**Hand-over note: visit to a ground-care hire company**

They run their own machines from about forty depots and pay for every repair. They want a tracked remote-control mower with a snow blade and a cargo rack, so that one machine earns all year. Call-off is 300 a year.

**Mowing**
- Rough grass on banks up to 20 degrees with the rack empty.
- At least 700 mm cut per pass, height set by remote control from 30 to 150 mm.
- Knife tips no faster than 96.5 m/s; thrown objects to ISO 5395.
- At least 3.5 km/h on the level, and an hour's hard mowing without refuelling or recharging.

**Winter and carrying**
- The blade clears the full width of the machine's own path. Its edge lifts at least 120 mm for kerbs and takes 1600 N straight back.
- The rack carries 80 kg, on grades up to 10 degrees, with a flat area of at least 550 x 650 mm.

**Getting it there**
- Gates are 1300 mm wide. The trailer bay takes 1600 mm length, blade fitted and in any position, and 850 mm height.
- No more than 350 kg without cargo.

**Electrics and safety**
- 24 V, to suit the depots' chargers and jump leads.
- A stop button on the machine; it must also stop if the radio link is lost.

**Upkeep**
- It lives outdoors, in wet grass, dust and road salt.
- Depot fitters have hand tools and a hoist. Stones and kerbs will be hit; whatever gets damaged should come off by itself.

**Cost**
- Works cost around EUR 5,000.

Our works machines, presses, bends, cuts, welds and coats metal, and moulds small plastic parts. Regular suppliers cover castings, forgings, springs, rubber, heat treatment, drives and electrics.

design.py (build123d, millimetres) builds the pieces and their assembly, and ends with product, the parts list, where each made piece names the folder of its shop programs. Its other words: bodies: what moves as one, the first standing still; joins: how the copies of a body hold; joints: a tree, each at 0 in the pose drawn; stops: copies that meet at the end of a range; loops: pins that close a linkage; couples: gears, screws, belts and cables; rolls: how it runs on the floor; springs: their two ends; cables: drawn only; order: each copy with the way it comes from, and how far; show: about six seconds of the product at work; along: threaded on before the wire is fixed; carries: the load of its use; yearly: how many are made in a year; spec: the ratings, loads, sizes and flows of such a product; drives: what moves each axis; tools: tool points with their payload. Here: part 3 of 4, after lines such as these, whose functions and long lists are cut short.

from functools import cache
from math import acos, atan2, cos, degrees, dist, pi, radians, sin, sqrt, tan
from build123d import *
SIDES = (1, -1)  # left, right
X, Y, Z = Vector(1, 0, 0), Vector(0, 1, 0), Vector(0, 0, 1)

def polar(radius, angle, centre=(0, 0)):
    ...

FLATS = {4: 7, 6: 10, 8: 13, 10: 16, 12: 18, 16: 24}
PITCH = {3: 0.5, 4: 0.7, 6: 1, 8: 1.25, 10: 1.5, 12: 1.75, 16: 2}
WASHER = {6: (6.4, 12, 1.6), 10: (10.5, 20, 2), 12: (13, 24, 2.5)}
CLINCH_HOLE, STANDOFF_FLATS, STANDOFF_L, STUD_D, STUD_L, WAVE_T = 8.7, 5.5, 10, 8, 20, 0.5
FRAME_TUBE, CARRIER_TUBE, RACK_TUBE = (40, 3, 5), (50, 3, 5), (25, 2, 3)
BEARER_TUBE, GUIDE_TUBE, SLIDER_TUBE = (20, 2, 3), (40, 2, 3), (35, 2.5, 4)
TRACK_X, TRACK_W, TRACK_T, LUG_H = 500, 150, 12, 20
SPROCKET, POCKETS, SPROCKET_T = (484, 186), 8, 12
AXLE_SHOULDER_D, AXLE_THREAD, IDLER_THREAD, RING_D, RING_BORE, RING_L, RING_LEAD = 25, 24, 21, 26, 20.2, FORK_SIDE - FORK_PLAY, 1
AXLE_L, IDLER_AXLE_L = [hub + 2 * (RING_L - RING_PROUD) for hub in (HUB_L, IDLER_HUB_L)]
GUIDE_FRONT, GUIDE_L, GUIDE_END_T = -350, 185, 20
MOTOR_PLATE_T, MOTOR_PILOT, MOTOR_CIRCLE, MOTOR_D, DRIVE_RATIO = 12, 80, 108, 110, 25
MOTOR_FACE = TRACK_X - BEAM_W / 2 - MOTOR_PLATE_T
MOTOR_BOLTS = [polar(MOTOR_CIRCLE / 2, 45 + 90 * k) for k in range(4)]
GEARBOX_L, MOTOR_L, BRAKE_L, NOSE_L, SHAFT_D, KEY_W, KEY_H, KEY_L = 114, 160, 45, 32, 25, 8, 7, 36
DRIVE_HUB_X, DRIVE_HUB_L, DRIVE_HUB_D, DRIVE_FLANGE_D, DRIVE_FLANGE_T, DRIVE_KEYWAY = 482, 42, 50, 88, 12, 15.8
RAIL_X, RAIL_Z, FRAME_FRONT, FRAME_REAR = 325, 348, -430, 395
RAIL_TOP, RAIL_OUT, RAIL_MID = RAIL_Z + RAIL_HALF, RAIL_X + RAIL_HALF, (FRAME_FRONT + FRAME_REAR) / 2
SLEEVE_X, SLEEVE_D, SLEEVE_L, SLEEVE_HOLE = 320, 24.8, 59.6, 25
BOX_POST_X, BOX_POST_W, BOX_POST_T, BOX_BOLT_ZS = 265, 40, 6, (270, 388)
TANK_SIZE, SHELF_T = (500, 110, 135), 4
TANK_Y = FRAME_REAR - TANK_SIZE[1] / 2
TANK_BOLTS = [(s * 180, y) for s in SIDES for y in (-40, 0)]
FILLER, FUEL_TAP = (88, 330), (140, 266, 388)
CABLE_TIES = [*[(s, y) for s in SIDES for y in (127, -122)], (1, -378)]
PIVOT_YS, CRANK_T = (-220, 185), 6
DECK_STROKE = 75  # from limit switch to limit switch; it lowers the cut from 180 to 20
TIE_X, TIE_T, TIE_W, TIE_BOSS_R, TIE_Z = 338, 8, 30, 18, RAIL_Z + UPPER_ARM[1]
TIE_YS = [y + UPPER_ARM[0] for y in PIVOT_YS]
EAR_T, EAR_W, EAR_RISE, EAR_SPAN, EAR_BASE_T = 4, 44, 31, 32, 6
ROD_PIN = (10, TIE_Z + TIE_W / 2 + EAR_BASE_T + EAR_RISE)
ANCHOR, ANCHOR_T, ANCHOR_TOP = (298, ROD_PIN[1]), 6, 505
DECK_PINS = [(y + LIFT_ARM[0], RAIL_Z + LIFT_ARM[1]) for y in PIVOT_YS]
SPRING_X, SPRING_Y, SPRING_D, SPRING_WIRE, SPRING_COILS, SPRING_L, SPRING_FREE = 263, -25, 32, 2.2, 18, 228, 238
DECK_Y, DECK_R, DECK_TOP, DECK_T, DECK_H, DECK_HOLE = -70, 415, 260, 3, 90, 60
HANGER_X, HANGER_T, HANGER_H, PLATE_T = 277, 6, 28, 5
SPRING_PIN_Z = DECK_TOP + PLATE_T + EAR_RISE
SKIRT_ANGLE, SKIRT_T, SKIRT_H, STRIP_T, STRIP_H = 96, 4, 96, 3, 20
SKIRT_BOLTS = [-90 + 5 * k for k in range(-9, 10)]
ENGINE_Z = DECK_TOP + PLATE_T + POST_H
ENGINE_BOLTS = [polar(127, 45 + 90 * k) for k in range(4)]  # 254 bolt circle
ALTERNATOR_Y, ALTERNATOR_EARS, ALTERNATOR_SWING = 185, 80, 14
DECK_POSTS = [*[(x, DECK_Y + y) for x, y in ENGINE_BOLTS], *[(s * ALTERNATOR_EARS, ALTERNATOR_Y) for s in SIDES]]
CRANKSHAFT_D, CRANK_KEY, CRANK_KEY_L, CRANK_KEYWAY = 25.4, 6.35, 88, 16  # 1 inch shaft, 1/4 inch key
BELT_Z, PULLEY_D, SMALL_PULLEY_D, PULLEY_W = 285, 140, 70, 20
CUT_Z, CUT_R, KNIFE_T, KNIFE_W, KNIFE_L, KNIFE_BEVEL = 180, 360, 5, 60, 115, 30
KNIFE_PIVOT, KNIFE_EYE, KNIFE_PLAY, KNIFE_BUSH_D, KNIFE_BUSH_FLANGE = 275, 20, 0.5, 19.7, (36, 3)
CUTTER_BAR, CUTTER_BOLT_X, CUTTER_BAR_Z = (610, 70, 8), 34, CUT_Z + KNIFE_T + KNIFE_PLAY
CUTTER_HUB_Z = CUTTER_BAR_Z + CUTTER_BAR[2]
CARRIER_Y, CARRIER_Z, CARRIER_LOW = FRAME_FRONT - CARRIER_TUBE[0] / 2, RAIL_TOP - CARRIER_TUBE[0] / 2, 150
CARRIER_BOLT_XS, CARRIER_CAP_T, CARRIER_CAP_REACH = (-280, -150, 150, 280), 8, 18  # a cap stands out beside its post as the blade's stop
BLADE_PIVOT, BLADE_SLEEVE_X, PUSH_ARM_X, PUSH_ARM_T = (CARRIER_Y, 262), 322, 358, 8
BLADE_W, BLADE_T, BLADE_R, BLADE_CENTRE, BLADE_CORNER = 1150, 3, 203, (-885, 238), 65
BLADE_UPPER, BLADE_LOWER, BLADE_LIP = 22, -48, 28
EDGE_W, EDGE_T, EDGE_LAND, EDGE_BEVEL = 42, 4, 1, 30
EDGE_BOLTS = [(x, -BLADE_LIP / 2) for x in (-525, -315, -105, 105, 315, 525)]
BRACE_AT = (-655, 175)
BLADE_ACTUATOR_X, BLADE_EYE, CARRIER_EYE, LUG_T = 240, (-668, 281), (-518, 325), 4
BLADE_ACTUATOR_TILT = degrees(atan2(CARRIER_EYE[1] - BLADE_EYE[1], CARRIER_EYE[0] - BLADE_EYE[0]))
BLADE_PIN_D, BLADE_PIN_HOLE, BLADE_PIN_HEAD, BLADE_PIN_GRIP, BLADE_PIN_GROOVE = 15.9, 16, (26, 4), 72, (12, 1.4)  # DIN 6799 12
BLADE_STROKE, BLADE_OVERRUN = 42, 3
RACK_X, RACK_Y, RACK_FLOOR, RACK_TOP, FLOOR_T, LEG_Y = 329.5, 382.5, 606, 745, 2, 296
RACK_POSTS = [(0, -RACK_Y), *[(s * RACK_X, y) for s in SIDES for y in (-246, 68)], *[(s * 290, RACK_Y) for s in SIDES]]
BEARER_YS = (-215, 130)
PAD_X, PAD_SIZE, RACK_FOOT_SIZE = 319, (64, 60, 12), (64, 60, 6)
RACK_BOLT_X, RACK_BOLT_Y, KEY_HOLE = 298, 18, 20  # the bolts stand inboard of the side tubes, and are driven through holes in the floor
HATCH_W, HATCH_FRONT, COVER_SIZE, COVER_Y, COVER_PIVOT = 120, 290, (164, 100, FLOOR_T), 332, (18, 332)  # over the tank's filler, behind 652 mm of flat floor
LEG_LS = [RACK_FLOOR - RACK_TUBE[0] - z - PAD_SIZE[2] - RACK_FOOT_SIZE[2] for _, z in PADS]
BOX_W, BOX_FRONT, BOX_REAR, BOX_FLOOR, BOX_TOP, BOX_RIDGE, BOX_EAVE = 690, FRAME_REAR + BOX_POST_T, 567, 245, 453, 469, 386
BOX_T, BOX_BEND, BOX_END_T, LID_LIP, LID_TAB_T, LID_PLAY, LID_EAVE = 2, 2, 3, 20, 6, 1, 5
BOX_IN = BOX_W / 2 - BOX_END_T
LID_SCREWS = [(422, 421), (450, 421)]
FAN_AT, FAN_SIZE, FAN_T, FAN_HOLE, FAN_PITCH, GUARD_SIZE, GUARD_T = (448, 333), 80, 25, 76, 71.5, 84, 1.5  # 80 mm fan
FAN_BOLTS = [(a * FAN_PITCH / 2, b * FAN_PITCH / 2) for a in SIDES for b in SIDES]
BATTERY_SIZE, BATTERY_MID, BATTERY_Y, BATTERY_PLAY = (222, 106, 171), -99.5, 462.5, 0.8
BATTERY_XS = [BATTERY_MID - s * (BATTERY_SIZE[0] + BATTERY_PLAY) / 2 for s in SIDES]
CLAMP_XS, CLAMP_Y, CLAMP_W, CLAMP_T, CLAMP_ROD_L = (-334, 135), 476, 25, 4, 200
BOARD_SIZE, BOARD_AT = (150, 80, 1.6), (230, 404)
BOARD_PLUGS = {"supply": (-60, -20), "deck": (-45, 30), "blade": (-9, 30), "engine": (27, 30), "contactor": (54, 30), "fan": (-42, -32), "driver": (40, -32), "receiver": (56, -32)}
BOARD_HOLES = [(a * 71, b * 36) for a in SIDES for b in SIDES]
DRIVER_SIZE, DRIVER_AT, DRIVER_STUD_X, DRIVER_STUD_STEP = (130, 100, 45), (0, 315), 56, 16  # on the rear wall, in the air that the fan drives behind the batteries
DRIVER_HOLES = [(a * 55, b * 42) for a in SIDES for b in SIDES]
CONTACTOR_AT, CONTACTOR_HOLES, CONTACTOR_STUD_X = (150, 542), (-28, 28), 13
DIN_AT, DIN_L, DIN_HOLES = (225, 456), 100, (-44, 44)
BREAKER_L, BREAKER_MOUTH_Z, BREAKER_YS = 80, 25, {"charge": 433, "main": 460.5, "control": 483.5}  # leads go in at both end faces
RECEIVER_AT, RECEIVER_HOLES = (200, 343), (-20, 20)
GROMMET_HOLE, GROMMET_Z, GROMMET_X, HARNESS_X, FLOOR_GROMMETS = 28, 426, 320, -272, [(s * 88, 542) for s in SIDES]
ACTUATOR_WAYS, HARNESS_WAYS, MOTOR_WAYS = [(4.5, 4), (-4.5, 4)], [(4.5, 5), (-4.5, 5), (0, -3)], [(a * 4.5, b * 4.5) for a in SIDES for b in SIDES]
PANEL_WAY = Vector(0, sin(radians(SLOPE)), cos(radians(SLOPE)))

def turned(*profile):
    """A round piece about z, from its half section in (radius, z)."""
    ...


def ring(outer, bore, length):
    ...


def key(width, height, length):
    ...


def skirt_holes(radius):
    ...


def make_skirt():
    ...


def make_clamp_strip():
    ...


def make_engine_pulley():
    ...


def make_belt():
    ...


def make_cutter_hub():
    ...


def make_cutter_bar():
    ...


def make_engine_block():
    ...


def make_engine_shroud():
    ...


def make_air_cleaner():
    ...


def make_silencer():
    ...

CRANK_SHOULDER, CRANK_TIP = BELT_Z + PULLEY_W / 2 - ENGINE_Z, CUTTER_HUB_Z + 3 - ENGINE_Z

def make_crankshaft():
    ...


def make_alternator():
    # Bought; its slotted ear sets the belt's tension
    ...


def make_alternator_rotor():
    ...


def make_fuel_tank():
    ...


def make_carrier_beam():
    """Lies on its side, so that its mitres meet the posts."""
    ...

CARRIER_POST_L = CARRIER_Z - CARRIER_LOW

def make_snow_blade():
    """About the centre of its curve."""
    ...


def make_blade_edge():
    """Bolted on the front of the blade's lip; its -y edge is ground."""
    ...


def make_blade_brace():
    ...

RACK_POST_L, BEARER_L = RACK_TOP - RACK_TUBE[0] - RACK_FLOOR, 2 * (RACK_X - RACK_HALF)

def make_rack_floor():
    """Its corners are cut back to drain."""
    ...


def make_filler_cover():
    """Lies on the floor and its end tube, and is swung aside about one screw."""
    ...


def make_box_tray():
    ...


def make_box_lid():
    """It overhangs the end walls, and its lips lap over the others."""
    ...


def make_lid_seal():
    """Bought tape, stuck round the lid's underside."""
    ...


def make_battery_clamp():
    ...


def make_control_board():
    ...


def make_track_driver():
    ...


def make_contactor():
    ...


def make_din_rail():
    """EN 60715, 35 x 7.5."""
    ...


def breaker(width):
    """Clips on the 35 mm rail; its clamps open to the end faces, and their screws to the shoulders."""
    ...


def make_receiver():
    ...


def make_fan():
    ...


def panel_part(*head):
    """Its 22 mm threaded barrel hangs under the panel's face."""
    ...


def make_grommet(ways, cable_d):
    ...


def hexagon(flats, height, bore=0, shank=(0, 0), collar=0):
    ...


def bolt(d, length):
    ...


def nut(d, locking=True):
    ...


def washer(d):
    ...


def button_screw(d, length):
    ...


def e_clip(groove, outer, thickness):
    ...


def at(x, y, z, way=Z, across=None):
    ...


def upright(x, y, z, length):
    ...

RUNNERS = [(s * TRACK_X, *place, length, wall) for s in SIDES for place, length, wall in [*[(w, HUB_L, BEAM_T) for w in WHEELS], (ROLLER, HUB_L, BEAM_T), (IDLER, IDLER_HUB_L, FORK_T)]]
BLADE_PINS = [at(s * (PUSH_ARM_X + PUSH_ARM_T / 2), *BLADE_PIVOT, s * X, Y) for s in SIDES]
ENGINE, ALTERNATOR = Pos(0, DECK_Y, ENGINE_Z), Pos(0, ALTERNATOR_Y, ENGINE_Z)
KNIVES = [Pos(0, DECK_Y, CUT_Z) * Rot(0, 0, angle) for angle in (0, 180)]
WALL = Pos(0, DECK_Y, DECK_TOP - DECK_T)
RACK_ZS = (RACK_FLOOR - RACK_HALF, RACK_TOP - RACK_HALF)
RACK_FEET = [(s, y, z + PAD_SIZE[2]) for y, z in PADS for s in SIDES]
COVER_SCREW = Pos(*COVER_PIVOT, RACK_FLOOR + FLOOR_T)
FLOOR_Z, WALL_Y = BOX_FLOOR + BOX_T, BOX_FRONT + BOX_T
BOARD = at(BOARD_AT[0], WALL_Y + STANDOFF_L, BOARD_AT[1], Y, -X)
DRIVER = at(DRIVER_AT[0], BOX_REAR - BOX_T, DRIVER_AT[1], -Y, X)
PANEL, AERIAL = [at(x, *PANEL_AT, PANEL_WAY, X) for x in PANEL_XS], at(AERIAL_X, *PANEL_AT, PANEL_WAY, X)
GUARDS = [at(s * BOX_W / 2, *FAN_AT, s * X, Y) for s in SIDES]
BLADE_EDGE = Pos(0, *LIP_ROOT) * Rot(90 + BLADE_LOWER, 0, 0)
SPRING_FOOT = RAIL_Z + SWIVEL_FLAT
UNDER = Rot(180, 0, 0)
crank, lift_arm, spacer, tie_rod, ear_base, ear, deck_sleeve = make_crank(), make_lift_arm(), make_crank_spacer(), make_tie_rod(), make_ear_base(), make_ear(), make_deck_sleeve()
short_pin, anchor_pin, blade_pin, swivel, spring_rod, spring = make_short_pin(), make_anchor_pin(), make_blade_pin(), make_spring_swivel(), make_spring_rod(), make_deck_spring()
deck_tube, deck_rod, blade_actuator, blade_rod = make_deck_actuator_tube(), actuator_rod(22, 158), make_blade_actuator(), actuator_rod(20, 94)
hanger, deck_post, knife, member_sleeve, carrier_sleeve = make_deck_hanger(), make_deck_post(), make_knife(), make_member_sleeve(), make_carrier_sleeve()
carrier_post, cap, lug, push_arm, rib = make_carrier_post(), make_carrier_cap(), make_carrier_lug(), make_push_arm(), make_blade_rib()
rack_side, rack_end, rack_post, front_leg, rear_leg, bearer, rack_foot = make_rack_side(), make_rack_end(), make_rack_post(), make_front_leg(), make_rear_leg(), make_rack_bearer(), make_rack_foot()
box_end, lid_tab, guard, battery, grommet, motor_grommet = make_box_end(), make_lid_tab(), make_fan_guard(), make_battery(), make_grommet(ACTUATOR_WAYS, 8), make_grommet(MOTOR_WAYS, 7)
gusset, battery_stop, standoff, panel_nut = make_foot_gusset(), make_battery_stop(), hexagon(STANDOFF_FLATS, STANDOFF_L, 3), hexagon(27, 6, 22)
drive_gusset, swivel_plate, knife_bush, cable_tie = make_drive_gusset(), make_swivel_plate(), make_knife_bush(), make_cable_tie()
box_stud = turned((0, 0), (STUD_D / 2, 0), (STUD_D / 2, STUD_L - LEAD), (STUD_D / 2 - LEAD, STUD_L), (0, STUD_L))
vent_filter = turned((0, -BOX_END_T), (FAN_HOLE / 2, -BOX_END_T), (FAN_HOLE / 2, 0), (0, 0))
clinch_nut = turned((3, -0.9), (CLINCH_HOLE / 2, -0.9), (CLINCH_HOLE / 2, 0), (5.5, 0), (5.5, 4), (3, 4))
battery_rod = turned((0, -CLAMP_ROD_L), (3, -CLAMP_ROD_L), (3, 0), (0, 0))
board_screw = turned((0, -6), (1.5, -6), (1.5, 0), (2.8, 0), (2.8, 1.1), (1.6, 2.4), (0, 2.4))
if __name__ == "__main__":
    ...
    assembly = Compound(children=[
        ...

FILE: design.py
        *[Pos(s * (HANGER_X + (HANGER_T + EAR_T) / 2 - EAR_SPAN), SPRING_Y, SPRING_PIN_Z - EAR_RISE) * ear for s in SIDES],  # Ear
        *[Pos(*place, DECK_TOP + PLATE_T) * deck_post for place in DECK_POSTS],  # Deck post
        WALL * make_skirt(),  # Skirt-1
        WALL * make_clamp_strip(),  # Clamp strip-1
        *[WALL * hole.location * bolt(6, 20) for hole in skirt_holes(DECK_R + SKIRT_T + STRIP_T)],  # Skirt bolt
        *[WALL * hole.location * UNDER * nut(6) for hole in skirt_holes(sqrt((DECK_R - DECK_T) ** 2 - (FLATS[6] / 2) ** 2))],  # Skirt nut
        ENGINE * make_engine_block(),  # Engine block-1
        ENGINE * make_engine_shroud(),  # Engine shroud-1
        ENGINE * make_air_cleaner(),  # Engine air cleaner-1
        ENGINE * make_silencer(),  # Engine silencer-1
        ENGINE * make_crankshaft(),  # Engine crankshaft-1
        ALTERNATOR * make_alternator(),  # Alternator-1
        ALTERNATOR * make_alternator_rotor(),  # Alternator rotor-1
        *[at(*place, DECK_TOP - DECK_T, -Z) * bolt(10, 70) for place in DECK_POSTS[:4]],  # Engine bolt
        *[at(*place, DECK_TOP - DECK_T, -Z) * bolt(10, 75) for place in DECK_POSTS[4:]],  # Alternator bolt
        *[Pos(*place, ENGINE_Z + 12) * nut(10) for place in DECK_POSTS[4:]],  # Alternator nut
        ENGINE * Pos((CRANKSHAFT_D - CRANK_KEY) / 2, 0, (CRANK_SHOULDER + CRANK_TIP) / 2) * key(CRANK_KEY, CRANK_KEY, CRANK_KEY_L),  # Crankshaft key-1
        Pos(0, DECK_Y, BELT_Z) * make_engine_pulley(),  # Engine pulley-1
        Pos(0, DECK_Y, BELT_Z) * make_belt(),  # Belt-1
        Pos(0, DECK_Y, CUTTER_HUB_Z) * make_cutter_hub(),  # Cutter hub-1
        Pos(0, DECK_Y, CUTTER_BAR_Z) * make_cutter_bar(),  # Cutter bar-1
        *[place * knife for place in KNIVES],  # Knife
        *[place * Pos(KNIFE_PIVOT, 0, 0) * knife_bush for place in KNIVES],  # Knife bush
        *[place * at(KNIFE_PIVOT, 0, -KNIFE_BUSH_FLANGE[1], -Z) * bolt(12, 35) for place in KNIVES],  # Knife bolt
        *[place * Pos(KNIFE_PIVOT, 0, CUTTER_HUB_Z - CUT_Z) * nut(12) for place in KNIVES],  # Knife nut
        *[place * at(CUTTER_BOLT_X, 0, CUTTER_BAR_Z - CUT_Z, -Z) * bolt(10, 20) for place in KNIVES],  # Cutter bar bolt
        at(0, DECK_Y, CUTTER_BAR_Z, -Z) * hexagon(16, 7, shank=(11.1, 38)),  # Crankshaft bolt-1
        Pos(0, TANK_Y, RAIL_TOP + SHELF_T) * make_fuel_tank(),  # Fuel tank-1
        *[at(x, TANK_Y + y, RAIL_TOP, -Z) * bolt(8, 16) for x, y in TANK_BOLTS],  # Tank bolt

        at(0, CARRIER_Y, CARRIER_Z, -Y, X) * make_carrier_beam(),  # Carrier beam-1
        *[at(x, FRAME_FRONT, RAIL_Z, -Y) * carrier_sleeve for x in CARRIER_BOLT_XS],  # Carrier sleeve
        *[at(s * RAIL_X, CARRIER_Y, CARRIER_LOW + CARRIER_POST_L / 2, s * Y, Z) * carrier_post for s in SIDES],  # Carrier post
        *[at(s * (RAIL_X + CARRIER_CAP_REACH / 2), CARRIER_Y, CARRIER_LOW - CARRIER_CAP_T, Z, s * X) * cap for s in SIDES],  # Carrier cap
        *[Pos(s * (BLADE_ACTUATOR_X + k * (EAR_SPAN - LUG_T) / 2), 0, 0) * lug for s in SIDES for k in SIDES],  # Carrier lug
        *[at(x, FRAME_FRONT - CARRIER_TUBE[0], RAIL_Z, -Y) * bolt(10, 110) for x in CARRIER_BOLT_XS],  # Carrier bolt
        *[at(x, FRAME_FRONT + FRAME_TUBE[0], RAIL_Z, Y) * nut(10) for x in CARRIER_BOLT_XS],  # Carrier nut
        Pos(0, *BLADE_CENTRE) * make_snow_blade(),  # Snow blade-1
        BLADE_EDGE * make_blade_edge(),  # Blade edge-1
        *[BLADE_EDGE * Pos(*place, EDGE_T) * bolt(8, 20) for place in EDGE_BOLTS],  # Edge bolt
        *[BLADE_EDGE * Pos(*place, -BLADE_T) * UNDER * nut(8) for place in EDGE_BOLTS],  # Edge nut
        *[Pos(s * PUSH_ARM_X, 0, 0) * push_arm for s in SIDES],  # Push arm
        *[Pos(s * (BLADE_ACTUATOR_X + k * (EAR_SPAN - LUG_T) / 2), 0, 0) * rib for s in SIDES for k in SIDES],  # Blade rib
        Pos(0, *BRACE_AT) * make_blade_brace(),  # Blade brace-1
        *[place * blade_pin for place in BLADE_PINS],  # Blade pin
        *[place * Pos(0, 0, -BLADE_PIN_GRIP - 1.35) * e_clip(BLADE_PIN_GROOVE[0], 23, 1.3) for place in BLADE_PINS],  # Blade pin clip
        *[Pos(s * BLADE_ACTUATOR_X, *BLADE_EYE) * Rot(BLADE_ACTUATOR_TILT, 0, 0) * blade_actuator for s in SIDES],  # Blade actuator
        *[Pos(s * BLADE_ACTUATOR_X, *CARRIER_EYE) * Rot(BLADE_ACTUATOR_TILT + 180, 0, 0) * blade_rod for s in SIDES],  # Blade actuator rod

        *[at(s * RACK_X, 0, z, Z, -s * Y) * rack_side for z in RACK_ZS for s in SIDES],  # Rack side
        *[at(0, -s * RACK_Y, z, Z, -s * X) * rack_end for z in RACK_ZS for s in SIDES],  # Rack end
        *[upright(*place, RACK_FLOOR, RACK_POST_L) * rack_post for place in RACK_POSTS],  # Rack post
        *[Pos(0, y, RACK_FLOOR - FLOOR_T - BEARER_TUBE[0] / 2) * bearer for y in BEARER_YS],  # Rack bearer
        Pos(0, 0, RACK_FLOOR - FLOOR_T) * make_rack_floor(),  # Rack floor-1
        *[upright(s * RACK_X, y, z + RACK_FOOT_SIZE[2], LEG_LS[0]) * front_leg for s, y, z in RACK_FEET[:2]],  # Front leg
        *[upright(s * RACK_X, y, z + RACK_FOOT_SIZE[2], LEG_LS[1]) * rear_leg for s, y, z in RACK_FEET[2:]],  # Rear leg
        *[at(s * PAD_X, y, z, Z, s * X) * rack_foot for s, y, z in RACK_FEET],  # Rack foot
        *[Pos(s * RACK_BOLT_X, y - k * RACK_BOLT_Y, z + RACK_FOOT_SIZE[2]) * button_screw(10, 16) for s, y, z in RACK_FEET for k in SIDES],  # Rack bolt
        Pos(FILLER[0], COVER_Y, RACK_FLOOR) * make_filler_cover(),  # Filler cover-1
        COVER_SCREW * ring(WASHER[6][1], WASHER[6][0], WAVE_T),  # Wave washer-1
        COVER_SCREW * Pos(0, 0, WAVE_T) * button_screw(6, 16),  # Cover screw-1
        COVER_SCREW * Pos(0, 0, -2 * FLOOR_T) * UNDER * nut(6),  # Cover nut-1

        make_box_tray(),  # Box tray-1
        *[Pos(s * (BOX_IN + BOX_END_T / 2), 0, 0) * box_end for s in SIDES],  # Box end
        make_box_lid(),  # Box lid-1
        make_lid_seal(),  # Lid seal-1
        *[Pos(s * (BOX_IN - LID_TAB_T / 2), 0, 0) * lid_tab for s in SIDES],  # Lid tab
        *[at(s * BOX_W / 2, *place, s * X) * button_screw(6, 10) for s in SIDES for place in LID_SCREWS],  # Lid screw
        *[at(s * BOX_POST_X, WALL_Y, z, -Y) * box_stud for s in SIDES for z in BOX_BOLT_ZS],  # Box stud
        *[at(s * BOX_POST_X, FRAME_REAR, z, -Y) * nut(8) for s in SIDES for z in BOX_BOLT_ZS],  # Box nut
        *[place * Pos(0, 0, depth) * guard for place in GUARDS for depth in (0, -BOX_END_T - GUARD_T)],  # Fan guard
        *[place * vent_filter for place in GUARDS],  # Vent filter
        at(BOX_IN - GUARD_T, *FAN_AT, -X, Y) * make_fan(),  # Fan-1
        *[GUARDS[0] * Pos(*hole, GUARD_T) * button_screw(4, 40) for hole in FAN_BOLTS],  # Fan screw
        *[GUARDS[0] * Pos(*hole, -BOX_END_T - GUARD_T - FAN_T) * UNDER * nut(4) for hole in FAN_BOLTS],  # Fan nut
        *[GUARDS[1] * Pos(*hole, GUARD_T) * button_screw(4, 12) for hole in FAN_BOLTS],  # Guard screw
        *[GUARDS[1] * Pos(*hole, -BOX_END_T - GUARD_T) * UNDER * nut(4) for hole in FAN_BOLTS],  # Small nut

        *[Pos(x, BATTERY_Y, FLOOR_Z) * battery for x in BATTERY_XS],  # Battery
        *[at(x - s * (BATTERY_SIZE[0] / 2 + BATTERY_PLAY), BATTERY_Y, FLOOR_Z, Z, s * X) * battery_stop for x, s in zip(BATTERY_XS, SIDES)],  # Battery stop
        Pos(sum(CLAMP_XS) / 2, CLAMP_Y, FLOOR_Z + BATTERY_SIZE[2]) * make_battery_clamp(),  # Battery clamp-1
        *[at(x, CLAMP_Y, BOX_FLOOR, -Z) * clinch_nut for x in CLAMP_XS],  # Clinch nut
        *[Pos(x, CLAMP_Y, FLOOR_Z + BATTERY_SIZE[2] + CLAMP_T) * washer(6) for x in CLAMP_XS],  # Battery washer
        *[Pos(x, CLAMP_Y, BOX_FLOOR - 6 + CLAMP_ROD_L) * battery_rod for x in CLAMP_XS],  # Battery rod
        *[Pos(x, CLAMP_Y, FLOOR_Z + BATTERY_SIZE[2] + CLAMP_T + WASHER[6][2]) * nut(6) for x in CLAMP_XS],  # Battery nut
        BOARD * make_control_board(),  # Control board-1
        *[BOARD * Pos(*hole, -STANDOFF_L) * standoff for hole in BOARD_HOLES],  # Standoff
        *[BOARD * Pos(*hole, BOARD_SIZE[2]) * board_screw for hole in BOARD_HOLES],  # Board screw
        *[BOARD * Pos(*hole, -STANDOFF_L - BOX_T) * UNDER * board_screw for hole in BOARD_HOLES],  # Board screw
        DRIVER * make_track_driver(),  # Track driver-1
        Pos(*CONTACTOR_AT, FLOOR_Z) * make_contactor(),  # Contactor-1
        at(RECEIVER_AT[0], WALL_Y, RECEIVER_AT[1], Y, X) * make_receiver(),  # Receiver-1
        at(*DIN_AT, FLOOR_Z, Z, Y) * make_din_rail(),  # Breaker rail-1
        at(DIN_AT[0], BREAKER_YS["main"], FLOOR_Z, Z, Y) * breaker(27),  # Main breaker-1
        at(DIN_AT[0], BREAKER_YS["charge"], FLOOR_Z, Z, Y) * breaker(27),  # Charge breaker-1
        at(DIN_AT[0], BREAKER_YS["control"], FLOOR_Z, Z, Y) * breaker(18),  # Control breaker-1
        *[DRIVER * Pos(*hole, -BOX_T) * UNDER * button_screw(4, 10) for hole in DRIVER_HOLES],  # Small screw
        *[at(CONTACTOR_AT[0] + x, CONTACTOR_AT[1], BOX_FLOOR, -Z) * button_screw(4, 10) for x in CONTACTOR_HOLES],  # Small screw
        *[at(DIN_AT[0], DIN_AT[1] + y, BOX_FLOOR, -Z) * button_screw(4, 10) for y in DIN_HOLES],  # Small screw
        *[at(RECEIVER_AT[0] + x, BOX_FRONT, RECEIVER_AT[1], -Y) * button_screw(4, 10) for x in RECEIVER_HOLES],  # Small screw
        *[Pos(DIN_AT[0], DIN_AT[1] + y, FLOOR_Z + 1) * nut(4) for y in DIN_HOLES],  # Small nut
        *[at(s * GROMMET_X, BOX_FRONT, GROMMET_Z, Y, -X) * grommet for s in SIDES],  # Grommet
        at(HARNESS_X, BOX_FRONT, GROMMET_Z, Y, -X) * make_grommet(HARNESS_WAYS, 8),  # Harness grommet-1
        *[Pos(*place, BOX_FLOOR) * motor_grommet for place in FLOOR_GROMMETS],  # Motor grommet
        PANEL[0] * panel_part((15, 0), (15, 8), (9, 8), (9, 16), (20, 16), (20, 25, 4), (0, 28)),  # Stop button-1
        PANEL[1] * panel_part((15, 0), (15, 8), (11, 10), (5, 10), (5, 22, 2), (0, 22)),  # Key switch-1
        PANEL[2] * panel_part((15, 0), (15, 9, 2), (0, 9)),  # Voltmeter-1
        *[place * Pos(0, 0, -BOX_T) * UNDER * panel_nut for place in PANEL],  # Panel nut
        AERIAL * turned((0, -11), (3, -11), (3, 0), (7, 0), (7, 5), (5, 7), (4, 24, 3), (0, 24)),  # Aerial-1
        AERIAL * Pos(0, 0, -BOX_T) * UNDER * nut(6, False),  # Aerial nut-1
    ])


def copies(name, *numbers):
    return [f"{name}-{n}" for n in numbers]


def first(name, count):
    return copies(name, *range(1, count + 1))


def share(name, count, index):
    """The index-th run of so many copies, counted from 0."""
    return copies(name, *range(count * index + 1, count * index + count + 1))


def made(material, finish, *names):
    return {name: {"folder": name.lower().replace(" ", "_"), "material": material, "finish": finish} for name in names}


def standard(size, *names, finish="#c9b470 zinc steel"):
    return {name: {"bought": size, "finish": finish} for name in names}


def unit(title, finish, material, grams, *threads):
    return {"bought": title, "finish": finish, "material": material, "grams": grams, "threads": list(threads)}


def thread(d, start, end, male=False, pitch=None):
    return {"male": male, "d": d, "pitch": pitch or PITCH[d], "from": list(start), "to": list(end)}


def base_threads(d, holes, depth):
    return [thread(d, (*hole, 0), (*hole, depth)) for hole in holes]


def put(names, way=Z, travel=60):
    return {"put": [names] if isinstance(names, str) else names, "from": list(way), "travel": travel}


def group(name, *steps):
    return {"group": name, "steps": list(steps)}


def hinge(name, on, moves, place, axis=X, **more):
    return {"name": name, "type": "hinge", "on": on, "moves": moves, "at": list(place), "axis": list(axis), **more}


def slide(name, on, moves, place, axis, **more):
    return {**hinge(name, on, moves, place, axis, **more), "type": "slide"}


def pin(a, b, place):
    return {"between": [a, b], "at": list(place), "axis": list(X)}


def joined(how, one, others):
    return [[one, other, how] for other in ([others] if isinstance(others, str) else others)]


BLACK_ZINC = "#26272a zinc steel"
S235, S355, TURNING_STEEL, BLACK, ZINC = "mild steel S235", "structural steel S355", "free-cutting steel 11SMnPb30", "#141416 gloss paint", "zinc steel"
BALL_BEARING = "ball bearing 6204-2RS, 20 x 47 x 14"
GEARMOTOR = "brushless gear motor 24 V 1000 W 3000 rpm, planetary gearbox 25:1, Hall encoder, spring brake 6 N m"
DECK_ACTUATOR = "linear actuator 24 V 2500 N, stroke 75, worm and self-locking lead screw, limit switches, suppressed motor"
BLADE_ACTUATOR = f"linear actuator 24 V 2000 N, holding 4000 N at rest, stroke {BLADE_STROKE + BLADE_OVERRUN}, self-locking lead screw, limit switches, suppressed motor"
PETROL_ENGINE = "petrol motor 608 cc, one cylinder, vertical shaft, governed to 2280 rpm, 24 V starter"
ALTERNATOR_UNIT = "alternator 28 V 70 A with regulator and A-section pulley"
BARREL = thread(22, (0, 0, 0), (0, 0, -14), True, 1)

pieces = {
    **made(S235, BLACK, "Side rail", "Front member", "Rear member", "Pivot sleeve", "Strut", "Strut foot", "Track beam", "Roller bracket", "Foot gusset", "Tensioner tube", "Tensioner end", "Rack pad", "Box post",
           "Tank shelf", "Tensioner slider", "Slider plug", "Fork back", "Fork cheek", "Tie rod", "Ear base", "Ear", "Deck top", "Deck wall", "Engine plate", "Deck hanger", "Deck post", "Clamp strip", "Carrier beam", "Carrier post",
           "Carrier cap", "Carrier lug", "Snow blade", "Push arm", "Blade rib", "Blade brace", "Rack side", "Rack end", "Rack post", "Rack bearer", "Rack floor", "Front leg", "Rear leg", "Rack foot", "Box tray", "Box end", "Box lid",
           "Lid tab", "Fan guard", "Battery clamp", "Battery stop", "Member sleeve", "Carrier sleeve", "Drive gusset", "Swivel plate", "Outlet hood", "Filler cover"),
    **made(S355, BLACK, "Crank", "Lift arm", "Sprocket", "Cutter bar", "Motor plate", "Anchor plate"),
    **made("wear steel 450 HB", BLACK, "Blade edge"),
    **made(S355, ZINC, "Idler disc"),
    **made(S235, ZINC, "Wheel hub", "Idler hub", "Spring rod", "End washer"),
    **made("steel DC01", ZINC, "Wheel disc"),
    **made(TURNING_STEEL, BLACK_ZINC, "Top roller"),
    **made(TURNING_STEEL, ZINC, "Spacer ring", "Crank spacer", "Spring swivel"),
    **made("steel C45", ZINC, "Wheel axle", "Idler axle", "Short pin", "Anchor pin", "Blade pin"),
    **made("steel C45", BLACK_ZINC, "Sprocket hub", "Cutter hub"),
    **made("alloy steel 42CrMo4", BLACK, "Knife"),
    **made("alloy steel 42CrMo4", "blackened steel", "Knife bush"),
    **made("aluminium 6061-T6", "aluminium", "Engine pulley"),
    **made("phosphor bronze", "bronze", "Deck sleeve"),
    **made("spring steel", "#8c8e90 zinc steel", "Deck spring"),
    **made("rubber EPDM", "black rubber", "Skirt"),
    **made("FR4", "green", "Control board"),
    **standard("ISO4017 M16x80", "Tension screw"), **standard("ISO4032 M16", "Tension lock nut"),
    **standard("ISO4017 M12x25", "Axle bolt"), **standard("ISO7089 M12", "Axle washer"), **standard("ISO4017 M12x35", "Knife bolt"), **standard("ISO7040 M12", "Knife nut"),
    **standard("ISO7380 M10x16", "Rack bolt", finish=BLACK_ZINC), **standard("ISO4017 M10x20", "End bolt", "Cutter bar bolt"), **standard("ISO4017 M10x25", "Gearbox bolt"), **standard("ISO4017 M10x30", "Hanger bolt"),
    **standard("ISO4017 M10x70", "Engine bolt"), **standard("ISO4017 M10x75", "Alternator bolt"), **standard("ISO4017 M10x90", "Crank bolt"), **standard("ISO4017 M10x110", "Carrier bolt", finish=BLACK_ZINC),
    **standard("ISO7040 M10", "Crank nut", "Hanger nut", "Alternator nut", "Carrier nut"), **standard("ISO7089 M10", "Crank washer", "Hanger washer", "Swivel washer"),
    **standard("ISO4017 M8x25", "Sprocket bolt"), **standard("ISO4017 M8x16", "Tank bolt"), **standard("ISO4017 M8x20", "Edge bolt"), **standard("ISO4017 M6x20", "Skirt bolt", finish=ZINC), **standard("ROD M6x200", "Battery rod"), **standard("ISO7089 M6", "Battery washer"),
    **standard("ISO7040 M6", "Battery nut", "Skirt nut", "Cover nut", "Clip nut"), **standard("ISO7380 M6x16", "Cover screw", "Clip screw", finish=BLACK_ZINC), **standard("DIN137 M6", "Wave washer", finish=BLACK_ZINC),
    **standard("STUD M8x20", "Box stud", finish=ZINC), **standard("ISO7040 M8", "Box nut", "Edge nut"), **standard("ISO7380 M4x40", "Fan screw", finish=ZINC), **standard("ISO7380 M6x10", "Lid screw", finish=ZINC), **standard("ISO7380 M4x12", "Guard screw", finish=ZINC), **standard("ISO7380 M4x10", "Small screw", finish=ZINC),
    **standard("ISO10511 M4", "Small nut", "Fan nut", finish=ZINC), **standard("ISO4032 M6", "Aerial nut", finish=ZINC), **standard("ISO7045 M3x6", "Board screw", finish=ZINC),
    **standard("CLINCH M6", "Clinch nut", finish=ZINC),
    **standard("DIN6799 8", "Pin clip", finish=ZINC), **standard("DIN6799 12", "Blade pin clip", finish=ZINC),
    "Bearing inner ring": unit(BALL_BEARING, "steel", "steel", 36),
    "Bearing outer ring": unit(BALL_BEARING, "steel", "steel", 70),
    "Pivot bush": unit("flanged plain bush 16 x 18 x 17, PTFE-lined bronze", "bronze", "phosphor bronze", 9),
    "Track": unit("rubber track 150 x 70 x 36 with steel cords and core bars", "#2e2f33 rubber", "rubber NR", 10500),
    "Drive gearbox": unit(GEARMOTOR, "black paint", "aluminium", 2600, *base_threads(10, MOTOR_BOLTS, -16)),
    "Drive motor": unit(GEARMOTOR, "black paint", "aluminium", 3900),
    "Drive brake": unit(GEARMOTOR, "black paint", "steel", 1200),
    "Drive rotor": unit(GEARMOTOR, "steel", "steel", 1900),
    "Drive output": unit(GEARMOTOR, "steel", "steel", 2400, thread(10, (0, 0, DRIVE_HUB_X - MOTOR_FACE + DRIVE_HUB_L - 1), (0, 0, DRIVE_HUB_X - MOTOR_FACE + DRIVE_HUB_L - 23))),
    "Drive key": unit("parallel key DIN 6885 B 8 x 7 x 36", "steel", "steel", 16),
    "Left deck actuator": unit(DECK_ACTUATOR, "black plastic", "aluminium", 1100),
    "Right deck actuator": unit(DECK_ACTUATOR, "black plastic", "aluminium", 1100),
    "Deck actuator tube": unit(DECK_ACTUATOR, "aluminium", "aluminium", 300),
    "Deck actuator rod": unit(DECK_ACTUATOR, "stainless steel", "stainless steel 304", 300),
    "Blade actuator": unit(BLADE_ACTUATOR, "#a9a9a4 paint", "aluminium", 950),
    "Blade actuator rod": unit(BLADE_ACTUATOR, "stainless steel", "stainless steel 304", 150),
    "Engine block": unit(PETROL_ENGINE, "#8f9294 aluminium", "aluminium", 27000, *base_threads(10, ENGINE_BOLTS, 26)),
    "Engine shroud": unit(PETROL_ENGINE, "#1b1c20 plastic", "PP", 2200),
    "Engine air cleaner": unit(PETROL_ENGINE, "#26272b plastic", "PP", 800),
    "Engine silencer": unit(PETROL_ENGINE, "black paint", "steel", 2200),
    "Engine crankshaft": unit(PETROL_ENGINE, "steel", "steel", 4100, thread(11.1, (0, 0, CRANK_TIP), (0, 0, CRANK_TIP + 32), pitch=1.27)),
    "Crankshaft key": unit("square key 1/4 inch x 88", "steel", "steel", 28),
    "Crankshaft bolt": unit("hexagon bolt 7/16-20 UNF x 1 1/2, grade 8, thread lock", ZINC, "steel", 42, thread(11.1, (0, 0, 0), (0, 0, -38), True, 1.27)),
    "Alternator": unit(ALTERNATOR_UNIT, "black paint", "aluminium", 3000),
    "Alternator rotor": unit(ALTERNATOR_UNIT, "steel", "steel", 2200),
    "Belt": unit("cogged V-belt AVX 13 x 850", "black rubber", "rubber CR", 90),
    "Fuel tank": unit("fuel tank 6.3 L, blow-moulded, with vented cap, tap and M8 inserts", "black plastic", "HDPE", 1200, *base_threads(8, TANK_BOLTS, 14)),
    "Battery": unit("sealed lead battery 12 V 40 Ah", "#1f5f5c plastic", "ABS", 11500),
    "Track driver": unit("two-channel brushless driver 24 V 2 x 50 A, 2 x 125 A for ten seconds, potted in a finned case, with brake outputs", "black aluminium", "aluminium", 800, *base_threads(4, DRIVER_HOLES, 9)),
    "Contactor": unit("sealed contactor 24 V 250 A, with stud covers", "black plastic", "PA6-GF30", 350, *base_threads(4, [(x, 0) for x in CONTACTOR_HOLES], 9)),
    "Receiver": unit("2.4 GHz receiver 5 V, serial output, fail-safe", "black plastic", "ABS", 25, *base_threads(4, [(x, 0) for x in RECEIVER_HOLES], 9)),
    "Breaker rail": unit("top-hat rail EN 60715 35 x 7.5 x 100", ZINC, "steel", 35),
    "Main breaker": unit("DC circuit breaker 125 A", "white plastic", "PA6", 170),
    "Charge breaker": unit("DC circuit breaker 80 A", "white plastic", "PA6", 170),
    "Control breaker": unit("DC circuit breaker 16 A", "white plastic", "PA6", 110),
    "Standoff": unit("hexagon spacer M3 x 10, tapped through", "brass", "brass", 2, *base_threads(3, [(0, 0)], STANDOFF_L)),
    "Fan": unit("fan 80 x 25, 24 V 2 W", "black plastic", "PBT-GF30", 85),
    "Vent filter": unit("fan filter mat 76 x 3, open-cell, washable", "black foam", "foam", 1),
    "Lid seal": unit("self-adhesive sealing tape 8 x 3, closed-cell EPDM foam, 1.8 m", "black foam", "foam", 6),
    "Grommet": unit("snap-in sealing grommet, hole 28, for two cables of 6 to 8", "black rubber", "rubber EPDM", 4),
    "Harness grommet": unit("snap-in sealing grommet, hole 28, for three cables of 6 to 8", "black rubber", "rubber EPDM", 4),
    "Motor grommet": unit("snap-in sealing grommet, hole 28, for four cables of 5 to 7", "black rubber", "rubber EPDM", 4),
    "Harness clip": unit("P-clip 19 x 15, rubber-lined", ZINC, "steel", 12),
    "Cable tie": unit("cable tie 4.8 x 250, weather-proof", "black plastic", "PA6", 2),
    "Stop button": unit("emergency stop button 22 mm, latching, 2 NC, 24 V 16 A", "red plastic", "PA6", 45, BARREL),
    "Key switch": unit("key switch 22 mm 24 V 20 A", "chrome", "zinc", 60, BARREL),
    "Voltmeter": unit("panel voltmeter 22 mm, 6 to 60 V", "black plastic", "PC", 20, BARREL),
    "Panel nut": unit("panel nut M22 x 1", "black plastic", "PA6", 3, thread(22, (0, 0, 0), (0, 0, 6), pitch=1)),
    "Aerial": unit("outside stub aerial 2.4 GHz on a bulkhead connector", "black plastic", "ASA", 10, thread(6, (0, 0, 0), (0, 0, -11), True)),
}
for name, threads in {
    "Tensioner end": base_threads(16, [(0, 0)], GUIDE_END_T),
    "Wheel axle": [thread(12, (0, 0, k * AXLE_L / 2), (0, 0, k * (AXLE_L / 2 - AXLE_THREAD))) for k in SIDES],
}.items():
    pieces[name]["threads"] = threads

ENGINE_PARTS = ["Engine block-1", "Engine shroud-1", "Engine air cleaner-1", "Engine silencer-1"]
bodies = {
    "frame": [],
    "deck": ["Deck top-1", "Deck wall-1", "Outlet hood-1", "Engine plate-1", *first("Deck hanger", 2), *copies("Ear", 5, 6), *first("Deck post", 6), "Skirt-1", "Clamp strip-1", *first("Skirt bolt", len(SKIRT_BOLTS)), *first("Skirt nut", len(SKIRT_BOLTS)), *ENGINE_PARTS, "Alternator-1",
             *first("Engine bolt", 4), *first("Alternator bolt", 2), *first("Alternator nut", 2), "Belt-1", *copies("Short pin", 3, 4), *copies("Pin clip", 3, 4)],
    "cutter": ["Engine crankshaft-1", "Crankshaft key-1", "Engine pulley-1", "Cutter hub-1", "Cutter bar-1", *first("Knife bush", 2), *first("Knife bolt", 2), *first("Knife nut", 2), *first("Cutter bar bolt", 2), "Crankshaft bolt-1"],
    "knife 1": ["Knife-1"],
    "knife 2": ["Knife-2"],
    "filler cover": ["Filler cover-1"],
    "alternator rotor": ["Alternator rotor-1"],
    "snow blade": ["Snow blade-1", "Blade edge-1", *first("Edge bolt", len(EDGE_BOLTS)), *first("Edge nut", len(EDGE_BOLTS)), *first("Push arm", 2), *first("Blade rib", 4), "Blade brace-1", *first("Blade pin", 2), *first("Blade pin clip", 2), *copies("Short pin", 5, 6), *copies("Pin clip", 5, 6)],
}
joints, loops, stops, springs, drives, joins = [], [], [], [], [], []
# The alternator swings about one bolt to tension its belt, and is then clamped; it counts as part of the deck
couples = [{"follows": "alternator", "drive": "cutter", "between": ["Alternator rotor-1", "Engine pulley-1"], "belt": "Belt-1"}]
frame_steps = [put("Side rail-1"), put("Front member-1", -Y), put(first("Member sleeve", 4), -Y), put("Rear member-1", Y), put("Side rail-2", -X), put("Tank shelf-1"), put(first("Box post", 2), Y)]
carrier_steps, blade_steps = [put("Carrier beam-1"), put(first("Carrier sleeve", 4), -Y)], [put("Snow blade-1"), put("Blade brace-1", Y)]
bush_steps, gear_steps, lift_steps, last_steps = [], [], [], []

joints += [
    hinge("snow blade", "frame", "snow blade", (0, *BLADE_PIVOT), -X),
    hinge("deck", "left front crank", "deck", (HANGER_X, *DECK_PINS[0])),
    hinge("cutter", "deck", "cutter", (0, DECK_Y, ENGINE_Z), -Z),
    *[hinge(f"knife {n}", "cutter", f"knife {n}", (s * KNIFE_PIVOT, DECK_Y, CUT_Z), Z, holds_by="load") for n, s in enumerate(SIDES, 1)],
    hinge("alternator", "deck", "alternator rotor", (0, ALTERNATOR_Y, ENGINE_Z), -Z),
    hinge("filler cover", "frame", "filler cover", (*COVER_PIVOT, RACK_FLOOR), Z, holds_by=["Wave washer-1", "Filler cover-1"]),
]
# 608 cc gives about 40 N m at this speed
drives.append({"joint": "cutter", "by": ["Engine block-1", "Engine crankshaft-1"], "rated": 35, "peak": 40, "speed": 2280 * 6})
# An actuator has no brake of its own: its self-locking screw holds the load without current
drives.append({"joint": "left deck lift", "by": ["Left deck actuator-1", "Deck actuator rod-1"], "rated": 2500, "peak": 3000, "speed": 10, "brake": True})
drives.append({"joint": "left blade lift", "by": ["Blade actuator-1", "Blade actuator rod-1"], "rated": 2000, "peak": 2500, "speed": 10, "brake": True})

for i, (s, side) in enumerate(zip(SIDES, ("left", "right"))):
    out, one = s * X, lambda name, more=0: f"{name}-{i + 1 + more}"
    two = lambda name, more=0: share(name, 2, i + more)

    # Frame weldment
    sleeves, feet = share("Pivot sleeve", 3, i), [one("Strut foot"), one("Drive gusset")]
    joins += joined("weld", one("Side rail"), ["Front member-1", "Rear member-1", *sleeves, one("Swivel plate"), *two("Strut"), *two("Anchor plate"), one("Rack pad")])
    joins += joined("weld", one("Track beam"), [*feet, one("Roller bracket"), one("Motor plate"), one("Tensioner tube")])
    joins += [[a, b, "weld"] for a, b in zip(two("Strut"), feet)] + joined("weld", one("Rack pad", 2), two("Anchor plate"))
    joins += [[one("Tensioner tube"), one("Tensioner end"), "weld"], [one("Box post"), "Rear member-1", "weld"], [one("Motor plate"), one("Drive gusset"), "weld"]]
    joins += joined("weld", one("Foot gusset"), [one("Track beam"), one("Strut foot")])
    frame_steps += [put(sleeves, out), put(one("Swivel plate"), out), put(two("Strut"), out), put(feet, -Z), put(one("Track beam"), -Z, 120), put(one("Foot gusset"), -Z, 100), put(one("Motor plate"), -Z, 180), put(one("Tensioner tube")), put(one("Tensioner end")), put(one("Roller bracket")),
                    put(two("Anchor plate")), put([one("Rack pad"), one("Rack pad", 2)])]

    # Plain bushes
    for n in (*range(3 * i, 3 * i + 3), 6 + 2 * i, 7 + 2 * i, 10 + i):
        joins += joined("press", f"Pivot sleeve-{n + 1}", share("Pivot bush", 2, n))
    bushes = lambda numbers: [put([f"Pivot bush-{2 * n + 1 + j}" for n in numbers], k * X, 20) for j, k in enumerate(SIDES)]
    bush_steps += bushes(range(3 * i, 3 * i + 3))

    # Track drive
    bodies[f"{side} sprocket"] = [one("Drive output"), one("Drive key"), one("Sprocket hub"), one("Sprocket"), *share("Sprocket bolt", 6, i), one("End washer"), one("End bolt")]
    bodies[f"{side} rotor"] = [one("Drive rotor")]
    joints += [hinge(f"{side} sprocket", "frame", f"{side} sprocket", (s * TRACK_X, *SPROCKET)), hinge(f"{side} rotor", "frame", f"{side} rotor", (s * (MOTOR_FACE - GEARBOX_L), *SPROCKET))]
    couples.append({"follows": f"{side} rotor", "drive": f"{side} sprocket", "ratio": DRIVE_RATIO, "between": [one("Drive rotor"), one("Drive output")], "unit": True})
    drives.append({"joint": f"{side} sprocket", "by": [one("Drive motor"), one("Drive rotor")], "rated": 72, "peak": 180, "speed": 3000 * 6 / DRIVE_RATIO, "brake": True})

    # Road wheels, top roller and idler
    # The idler's fork slides in its tube, set by the tension screw and held by the lock nut; it counts as part of the frame
    fork = [put(one("Fork back")), put(one("Tensioner slider"), Y), put(one("Slider plug"), Y), put(two("Fork cheek")[0], out), put(two("Fork cheek")[1], -out)]
    joins += joined("weld", one("Fork back"), [one("Tensioner slider"), *two("Fork cheek")]) + joined("weld", one("Tensioner slider"), one("Slider plug"))
    for k, name in enumerate(("wheel 1", "wheel 2", "wheel 3", "wheel 4", "top roller", "idler")):
        n, name = 6 * i + k, f"{side} {name}"
        ends = lambda piece: share(piece, 2, n)
        if k < 4:
            shell, spindle, rims = f"Wheel hub-{4 * i + k + 1}", f"Wheel axle-{5 * i + k + 1}", share("Wheel disc", 2, 4 * i + k)
        elif k == 4:
            shell, spindle, rims = one("Top roller"), f"Wheel axle-{5 * i + 5}", []
        else:
            shell, spindle, rims = one("Idler hub"), one("Idler axle"), [one("Idler disc")]
        bodies[name] = [shell, *rims, *ends("Bearing outer ring")]
        joints.append(hinge(name, "frame", name, RUNNERS[n][:3]))
        couples.append({"follows": name, "drive": f"{side} sprocket", "between": [(rims or [shell])[0], one("Sprocket")], "belt": one("Track")})
        joins += joined("weld", shell, rims) + joined("press", shell, ends("Bearing outer ring"))
        bearings = [put(list(rings), way * X, 45) for *rings, way in zip(ends("Bearing inner ring"), ends("Bearing outer ring"), SIDES)]
        wheel = group(name, put(shell), *[put(rim, way * X) for rim, way in zip(rims, SIDES)], bearings[0], put(spindle, -X, 90), bearings[1], *[put(c, way * X, 10) for c, way in zip(ends("Spacer ring"), SIDES)])
        fixing = [put(c, way * X, 30) for piece in ("Axle washer", "Axle bolt") for c, way in zip(ends(piece), SIDES)]
        if k < 5:
            gear_steps += [wheel, put("@" + name, Z if k == 4 else -Z, 100), *fixing]
        else:
            gear_steps += [wheel, group(f"{side} fork", *fork), put(f"@{side} fork", -Y, 170), put("@" + name, -Y, 100), *fixing]
    gear_steps += [group(f"{side} tension screw", put(one("Tension screw")), put(one("Tension lock nut"), -Y)), put(f"@{side} tension screw", Y, 45),
                   put([one(name) for name in ("Drive gearbox", "Drive motor", "Drive brake", "Drive rotor", "Drive output")], -out, 90), put(share("Gearbox bolt", 4, i), out, 25), put(one("Drive key"), Y, 10),
                   put(one("Sprocket hub"), out), put(one("Sprocket"), out), put(share("Sprocket bolt", 6, i), out, 30), put(one("End washer"), out, 10), put(one("End bolt"), out, 25)]

    # Deck lift: a parallelogram on each side, which the deck keeps in step
    tie, case, rod, actuator = f"{side} tie rod", f"{side} deck actuator", f"{side} deck rod", f"{side.title()} deck actuator-1"
    for k, end in enumerate(("front", "rear")):
        n, name = 2 * i + k, f"{side} {end} crank"
        bodies[name] = [f"{piece}-{n + 1}" for piece in ("Crank", "Lift arm", "Deck sleeve", "Hanger washer", "Hanger bolt", "Hanger nut")] + [c for piece in ("Crank spacer", "Crank washer", "Crank bolt", "Crank nut") for c in share(piece, 3, n)]
        joints.append(hinge(name, "frame", name, (s * SLEEVE_X, PIVOT_YS[k], RAIL_Z)))
        eye = pin("deck", name, (s * HANGER_X, *DECK_PINS[k]))
        loops += [{**eye, "type": "slot", "along": list(Y)} if k else eye] * (n > 0)
    bodies[tie] = [one("Tie rod"), one("Ear base"), *two("Ear"), *two("Pivot sleeve", 3), *share("Pivot bush", 4, 3 + i), one("Short pin"), one("Pin clip")]
    bodies[case], bodies[rod] = [actuator, one("Deck actuator tube")], [one("Deck actuator rod")]
    bodies[f"{side} swivel"] = [one("Spring swivel"), one("Swivel washer"), one("End bolt", 4)]
    bodies[f"{side} spring rod"] = [one("Spring rod"), one("End washer", 2), one("End bolt", 2)]
    joints += [
        hinge(tie, f"{side} front crank", tie, (s * RAIL_X, TIE_YS[0], TIE_Z)),
        hinge(case, "frame", case, (s * RAIL_X, *ANCHOR)),
        slide(f"{side} deck lift", case, rod, (s * TIE_X, ANCHOR[0] - 150, ANCHOR[1]), -Y, range=[-DECK_STROKE, 0]),
        hinge(f"{side} swivel", "frame", f"{side} swivel", (s * SLEEVE_X, SPRING_Y, RAIL_Z)),
        slide(f"{side} spring rod", f"{side} swivel", f"{side} spring rod", (s * SPRING_X, SPRING_Y, RAIL_Z), Z),
    ]
    loops += [pin(f"{side} rear crank", tie, (s * RAIL_X, TIE_YS[1], TIE_Z)), pin(rod, tie, (s * TIE_X, *ROD_PIN)), pin(f"{side} spring rod", "deck", (s * SPRING_X, SPRING_Y, SPRING_PIN_Z))]
    springs.append({"copy": one("Deck spring"), "from": [f"{side} swivel", [s * SPRING_X, SPRING_Y, SPRING_FOOT]], "to": [f"{side} spring rod", [s * SPRING_X, SPRING_Y, SPRING_FOOT + SPRING_L]]})
    joins += joined("weld", one("Tie rod"), [one("Ear base"), *two("Pivot sleeve", 3)]) + joined("weld", one("Ear base"), two("Ear"))
    joins += joined("weld", one("Deck hanger"), ["Deck top-1", "Engine plate-1"]) + joined("weld", "Engine plate-1", one("Ear", 4))
    six = lambda piece: share(piece, 6, i)
    lift_steps += [
        put(one("Spring swivel"), -out, 70), put(one("Swivel washer"), out, 10), put(one("End bolt", 4), out, 25),
        group(tie, put(one("Tie rod")), put(two("Pivot sleeve", 3), out), put(one("Ear base")), put(two("Ear")), *bushes((6 + 2 * i, 7 + 2 * i))),
        put(two("Lift arm")[0], Z, 160), {"put": two("Lift arm")[1:], "path": [[0, -85, 0], [0, 0, 160]]}, put(two("Hanger washer"), Z, 150), put(two("Hanger nut"), Z, 150), put(two("Hanger bolt"), out, 70),
        put("@" + tie, Z, 100), put(six("Crank spacer"), out, 70), put(two("Crank"), out), put(six("Crank washer"), out, 10), put(six("Crank bolt"), out, 95), put(six("Crank nut"), -out, 15),
        put(one("Spring rod"), Z, 100), put(one("Short pin", 2), out, 40), put(one("Pin clip", 2), -Y, 15), put(one("Deck spring"), Z, 240), put(one("End washer", 2), Z, 10), put(one("End bolt", 2), Z, 25),
        put([actuator, one("Deck actuator tube"), one("Deck actuator rod")], -Y, 60), put(one("Anchor pin"), out), put(one("Pin clip", 8), -Y, 15), put(one("Short pin"), out, 40), put(one("Pin clip"), -Y, 15),
    ]

    # Snow blade
    case, rod, along = f"{side} blade actuator", f"{side} blade rod", (0, *polar(1, BLADE_ACTUATOR_TILT))
    bodies[case], bodies[rod] = [one("Blade actuator")], [one("Blade actuator rod")]
    joints += [
        hinge(case, "snow blade", case, (s * BLADE_ACTUATOR_X, *BLADE_EYE)),
        slide(f"{side} blade lift", case, rod, (s * BLADE_ACTUATOR_X, *polar(100, BLADE_ACTUATOR_TILT, BLADE_EYE)), along, range=[-BLADE_STROKE / 2, BLADE_STROKE / 2]),
    ]
    loops.append(pin(rod, "frame", (s * BLADE_ACTUATOR_X, *CARRIER_EYE)))
    stops.append({"joint": "left blade lift", "at": BLADE_STROKE / 2, "between": [one("Push arm"), one("Carrier cap")]})
    joins += joined("weld", one("Carrier post"), ["Carrier beam-1", one("Carrier cap"), one("Pivot sleeve", 10)]) + joined("weld", "Carrier beam-1", two("Carrier lug"))
    joins += [[a, b, "weld"] for a in (one("Push arm"), *two("Blade rib")) for b in ("Snow blade-1", "Blade brace-1")]
    carrier_steps += [put(one("Carrier post"), -Z), put(one("Carrier cap"), -Z), put(one("Pivot sleeve", 10), out), put(two("Carrier lug"), -Y)]
    blade_steps += [put(one("Push arm"), out, 250), put(two("Blade rib"), Y)]
    last_steps += [put(one("Blade pin"), out, 80), put(one("Blade pin clip"), -Y, 20), put([one("Blade actuator"), one("Blade actuator rod")], Z, 80),
                   put([one("Short pin", 4), one("Short pin", 6)], out, 40), put([one("Pin clip", 4), one("Pin clip", 6)], -Y, 15)]

    # Rack and box
    joins += [[one("Rack side", 2 * level), end, "weld"] for level in (0, 1) for end in share("Rack end", 2, level)]
    joins += joined("weld", one("Rack side"), [one("Front leg"), one("Rear leg"), *first("Rack bearer", 2), "Rack floor-1"]) + joined("weld", one("Rack end"), "Rack floor-1")
    joins += [[one("Front leg"), one("Rack foot"), "weld"], [one("Rear leg"), one("Rack foot", 2), "weld"], [one("Box end"), "Box tray-1", "weld"], [one("Lid tab"), "Box lid-1", "weld"], [one("Battery stop"), "Box tray-1", "weld"]]

for post, (piece, n) in zip(first("Rack post", len(RACK_POSTS)), (("Rack end", 1), ("Rack side", 1), ("Rack side", 1), ("Rack side", 2), ("Rack side", 2), ("Rack end", 2), ("Rack end", 2))):
    joins += joined("weld", post, copies(piece, n, n + 2))
joins += joined("weld", "Deck top-1", ["Deck wall-1", "Outlet hood-1", "Engine plate-1"]) + joined("weld", "Deck wall-1", "Outlet hood-1") + joined("weld", "Engine plate-1", first("Deck post", 6)) + joined("weld", "Rack floor-1", first("Rack bearer", 2))
joins += joined("weld", "Rear member-1", "Tank shelf-1") + joined("press", "Box tray-1", first("Box stud", 4) + first("Clinch nut", 2))
joins += joined("weld", "Front member-1", first("Member sleeve", 4)) + joined("weld", "Carrier beam-1", first("Carrier sleeve", 4))
BREAKERS, WALL_GROMMETS = ["Charge breaker-1", "Main breaker-1", "Control breaker-1"], [*first("Grommet", 2), "Harness grommet-1"]
joins += joined("snap", "Breaker rail-1", BREAKERS) + joined("snap", "Box tray-1", WALL_GROMMETS + first("Motor grommet", 2)) + joined("glue", "Box lid-1", "Lid seal-1")
joins += [[f"Side rail-{SIDES.index(s) + 1}", f"Cable tie-{n}", "tie"] for n, (s, _) in enumerate(CABLE_TIES, 1)]

# Every screw in a tapped hole goes in with medium thread lock
# The V-belt is laid round its pulley before the engine goes on the deck; the alternator is lowered into its loop and drawn back
# The V-belt and the tracks are endless, not wound: they are flexed on, the tracks with the idlers backed off
order = [
    *frame_steps, *bush_steps, *gear_steps, put("Harness clip-1", X, 20), put("Clip screw-1", X, 25), put("Clip nut-1", -X, 12),
    group("box", put("Box tray-1"), put(first("Battery stop", 2), Z, 220), put("Box end-1", X), put("Box end-2", -X), put(first("Box stud", 4), Y, 25), put(first("Clinch nut", 2), -Z, 10),
          put(WALL_GROMMETS, -Y, 10), put(first("Motor grommet", 2), -Z, 10), put("Track driver-1", Z, 200), put(share("Small screw", 4, 0), Y, 15),
          put("Breaker rail-1", Z, 220), put("Contactor-1", Z, 220), put(share("Small screw", 4, 1), -Z, 15), put(copies("Small nut", 5, 6), Z, 15),
          put("Receiver-1", Z, 140), put(copies("Small screw", 9, 10), -Y, 15),
          put("Fan guard-2", -X, 10), put("Fan-1", -X, 10), put("Vent filter-1", X, 10), put("Fan guard-1", X), put(first("Fan screw", 4), X, 45), put(first("Fan nut", 4), -X, 10),
          put("Fan guard-4", X, 10), put("Vent filter-2", -X, 10), put("Fan guard-3", -X), put(first("Guard screw", 4), -X, 15), put(first("Small nut", 4), X, 15),
          group("board", put("Control board-1"), put(first("Standoff", 4), -Y, 10), put(first("Board screw", 4), Y, 10)), put("@board", Z, 100), put(share("Board screw", 4, 1), -Y, 10)),
    put("@box", Y, 200), put(first("Box nut", 4), -Y, 15), put("Fuel tank-1"), put(first("Tank bolt", 4), -Z),
    group("deck", put("Deck top-1"), put("Deck wall-1", -Z), put("Outlet hood-1", Y, 150), put("Engine plate-1"), put(first("Deck post", 6)), put(copies("Ear", 5, 6)), put(first("Deck hanger", 2)),
          put("Skirt-1", -Y, 150), put("Clamp strip-1", -Y, 150), *[put(f"{name}-{n}", (*polar(way, angle), 0), 25) for n, angle in enumerate(SKIRT_BOLTS, 1) for name, way in (("Skirt bolt", 1), ("Skirt nut", -1))],
          group("engine", put([*ENGINE_PARTS, "Engine crankshaft-1"]), put("Crankshaft key-1", X, 10), put("Engine pulley-1", -Z, 110), {"put": ["Belt-1"], "in_place": "wound"}), put("@engine", Z, 130), put(first("Engine bolt", 4), -Z, 75),
          {"put": ["Alternator-1", "Alternator rotor-1"], "path": [[0, -62, 0], [0, 0, 100]]}, put(first("Alternator bolt", 2), -Z, 80), put(first("Alternator nut", 2), Z, 20),
          put("Cutter hub-1", -Z, 110),
          group("cutter", put("Cutter bar-1"), put(first("Knife", 2), -Z), put(first("Knife bush", 2), -Z, 15), put(first("Knife bolt", 2), -Z, 40), put(first("Knife nut", 2), Z, 25)),
          put("@cutter", -Z), put([*first("Cutter bar bolt", 2), "Crankshaft bolt-1"], -Z, 45), put(copies("Deck sleeve", 1, 2), X, 12), put(copies("Deck sleeve", 3, 4), -X, 12)),
    put("@deck", -Z, 520), *lift_steps,
    {"put": ["Charge breaker-1"], "path": [[0, 0, 7], [0, 30, 0], [0, 0, 220]]}, put(["Main breaker-1", "Control breaker-1"], Z, 220),
    put(first("Battery", 2), Z, 220), put(first("Battery rod", 2), Z, 220), put("Battery clamp-1"), put(first("Battery washer", 2), Z, 20), put(first("Battery nut", 2), Z, 20),
    group("lid", put("Box lid-1"), put(first("Lid tab", 2), -Z), put("Lid seal-1", -Z, 100), put(["Stop button-1", "Key switch-1", "Voltmeter-1", "Aerial-1"], PANEL_WAY, 40), put([*first("Panel nut", 3), "Aerial nut-1"], -PANEL_WAY, 35)),
    put("@lid", Z, 70), put(copies("Lid screw", 1, 2), X, 15), put(copies("Lid screw", 3, 4), -X, 15),
    group("carrier", *carrier_steps, put(copies("Pivot bush", 21, 23), X, 20), put(copies("Pivot bush", 22, 24), -X, 20)),
    put("@carrier", -Y), put(first("Carrier bolt", 4), -Y, 115), put(first("Carrier nut", 4), Y, 22),
    group("snow blade", *blade_steps, put("Blade edge-1", (0, *polar(1, BLADE_LOWER + 180))), put(first("Edge bolt", len(EDGE_BOLTS)), (0, *polar(1, BLADE_LOWER + 180)), 30),
          put(first("Edge nut", len(EDGE_BOLTS)), (0, *polar(1, BLADE_LOWER)), 20)),
    put("@snow blade", -Y, 200), *last_steps,
    {"put": first("Track", 2), "in_place": "wound"},
    group("rack", put("Rack side-1"), put("Rack end-1", -Y), put("Rack end-2", Y), put(first("Rack bearer", 2), -X), put("Rack side-2", -X), put("Rack floor-1"), put(first("Rack post", len(RACK_POSTS))),
          put(copies("Rack side", 3, 4)), put(copies("Rack end", 3, 4)), put(first("Front leg", 2) + first("Rear leg", 2), -Z), put(first("Rack foot", 4), -Z),
          put("Filler cover-1", Z, 10), put("Wave washer-1", Z, 10), put("Cover screw-1", Z, 20), put("Cover nut-1", -Z, 15)),
    put("@rack", Z, 260), put(first("Rack bolt", 8), Z, 250), {"put": first("Cable tie", len(CABLE_TIES)), "in_place": "tied"},
]


def cable(d, colour, *route):
    """A route is a run of corners, rounded to three diameters. A body's name or a wider radius among them holds for those that follow."""
    body, radius, corners = "frame", 3 * d, []
    for item in route:
        if isinstance(item, str):
            body = item
        elif isinstance(item, int):
            radius = item
        else:
            corners.append((body, radius, Vector(item)))
    ways = [(b[2] - a[2]).normalized() for a, b in zip(corners, corners[1:])]
    through = [(corners[0][0], corners[0][2], ways[0])]
    for (owner, radius, corner), before, after in zip(corners[1:], ways, ways[1:]):
        reach = radius * tan(radians(before.get_angle(after) / 2))
        through += [(owner, corner - before * reach, before), (owner, corner + after * reach, after)]
    through.append((body, corners[-1][2], ways[-1]))
    return {"d": d, "finish": f"{colour} rubber", "through": [[owner, list(point), list(way)] for owner, point, way in through]}


def plug(name, aside=0):
    """A socket of the control board."""
    x, y = BOARD_PLUGS[name]
    return (BOARD * Pos(x + aside, y, BOARD_SIZE[2])).position


def gate(x, way, inside, outside):
    """Straight out through a grommet in the front wall, from y = inside to y = outside."""
    return [(x + way[0], y, GROMMET_Z + way[1]) for y in (inside, outside)]


def clamp(name, end, x):
    """Out of a breaker's end face, as far as x."""
    return [(at_x, BREAKER_YS[name], FLOOR_Z + BREAKER_MOUTH_Z) for at_x in (DIN_AT[0] + end * (BREAKER_L / 2 - 6), x)]


def driver_stud(side, row):
    return (DRIVER * Pos(side * DRIVER_STUD_X, (row - 2) * DRIVER_STUD_STEP, 20)).position


def barrel(place, aside=0, depth=30):
    """Out of the back of a panel part."""
    return [(place * Pos(aside, 0, -z)).position for z in (depth, 48)]

def lid_loop(place, aside=0, depth=30, rise=345):
    """A hanging loop, so that the lid can be lifted off and stood behind the box while it is wired."""
    x = place.position.X + aside
    return [*barrel(place, aside, depth), *[(x, y, z) for y, z in ((540, 350), (540, 256), (514, 256), (514, rise))]]
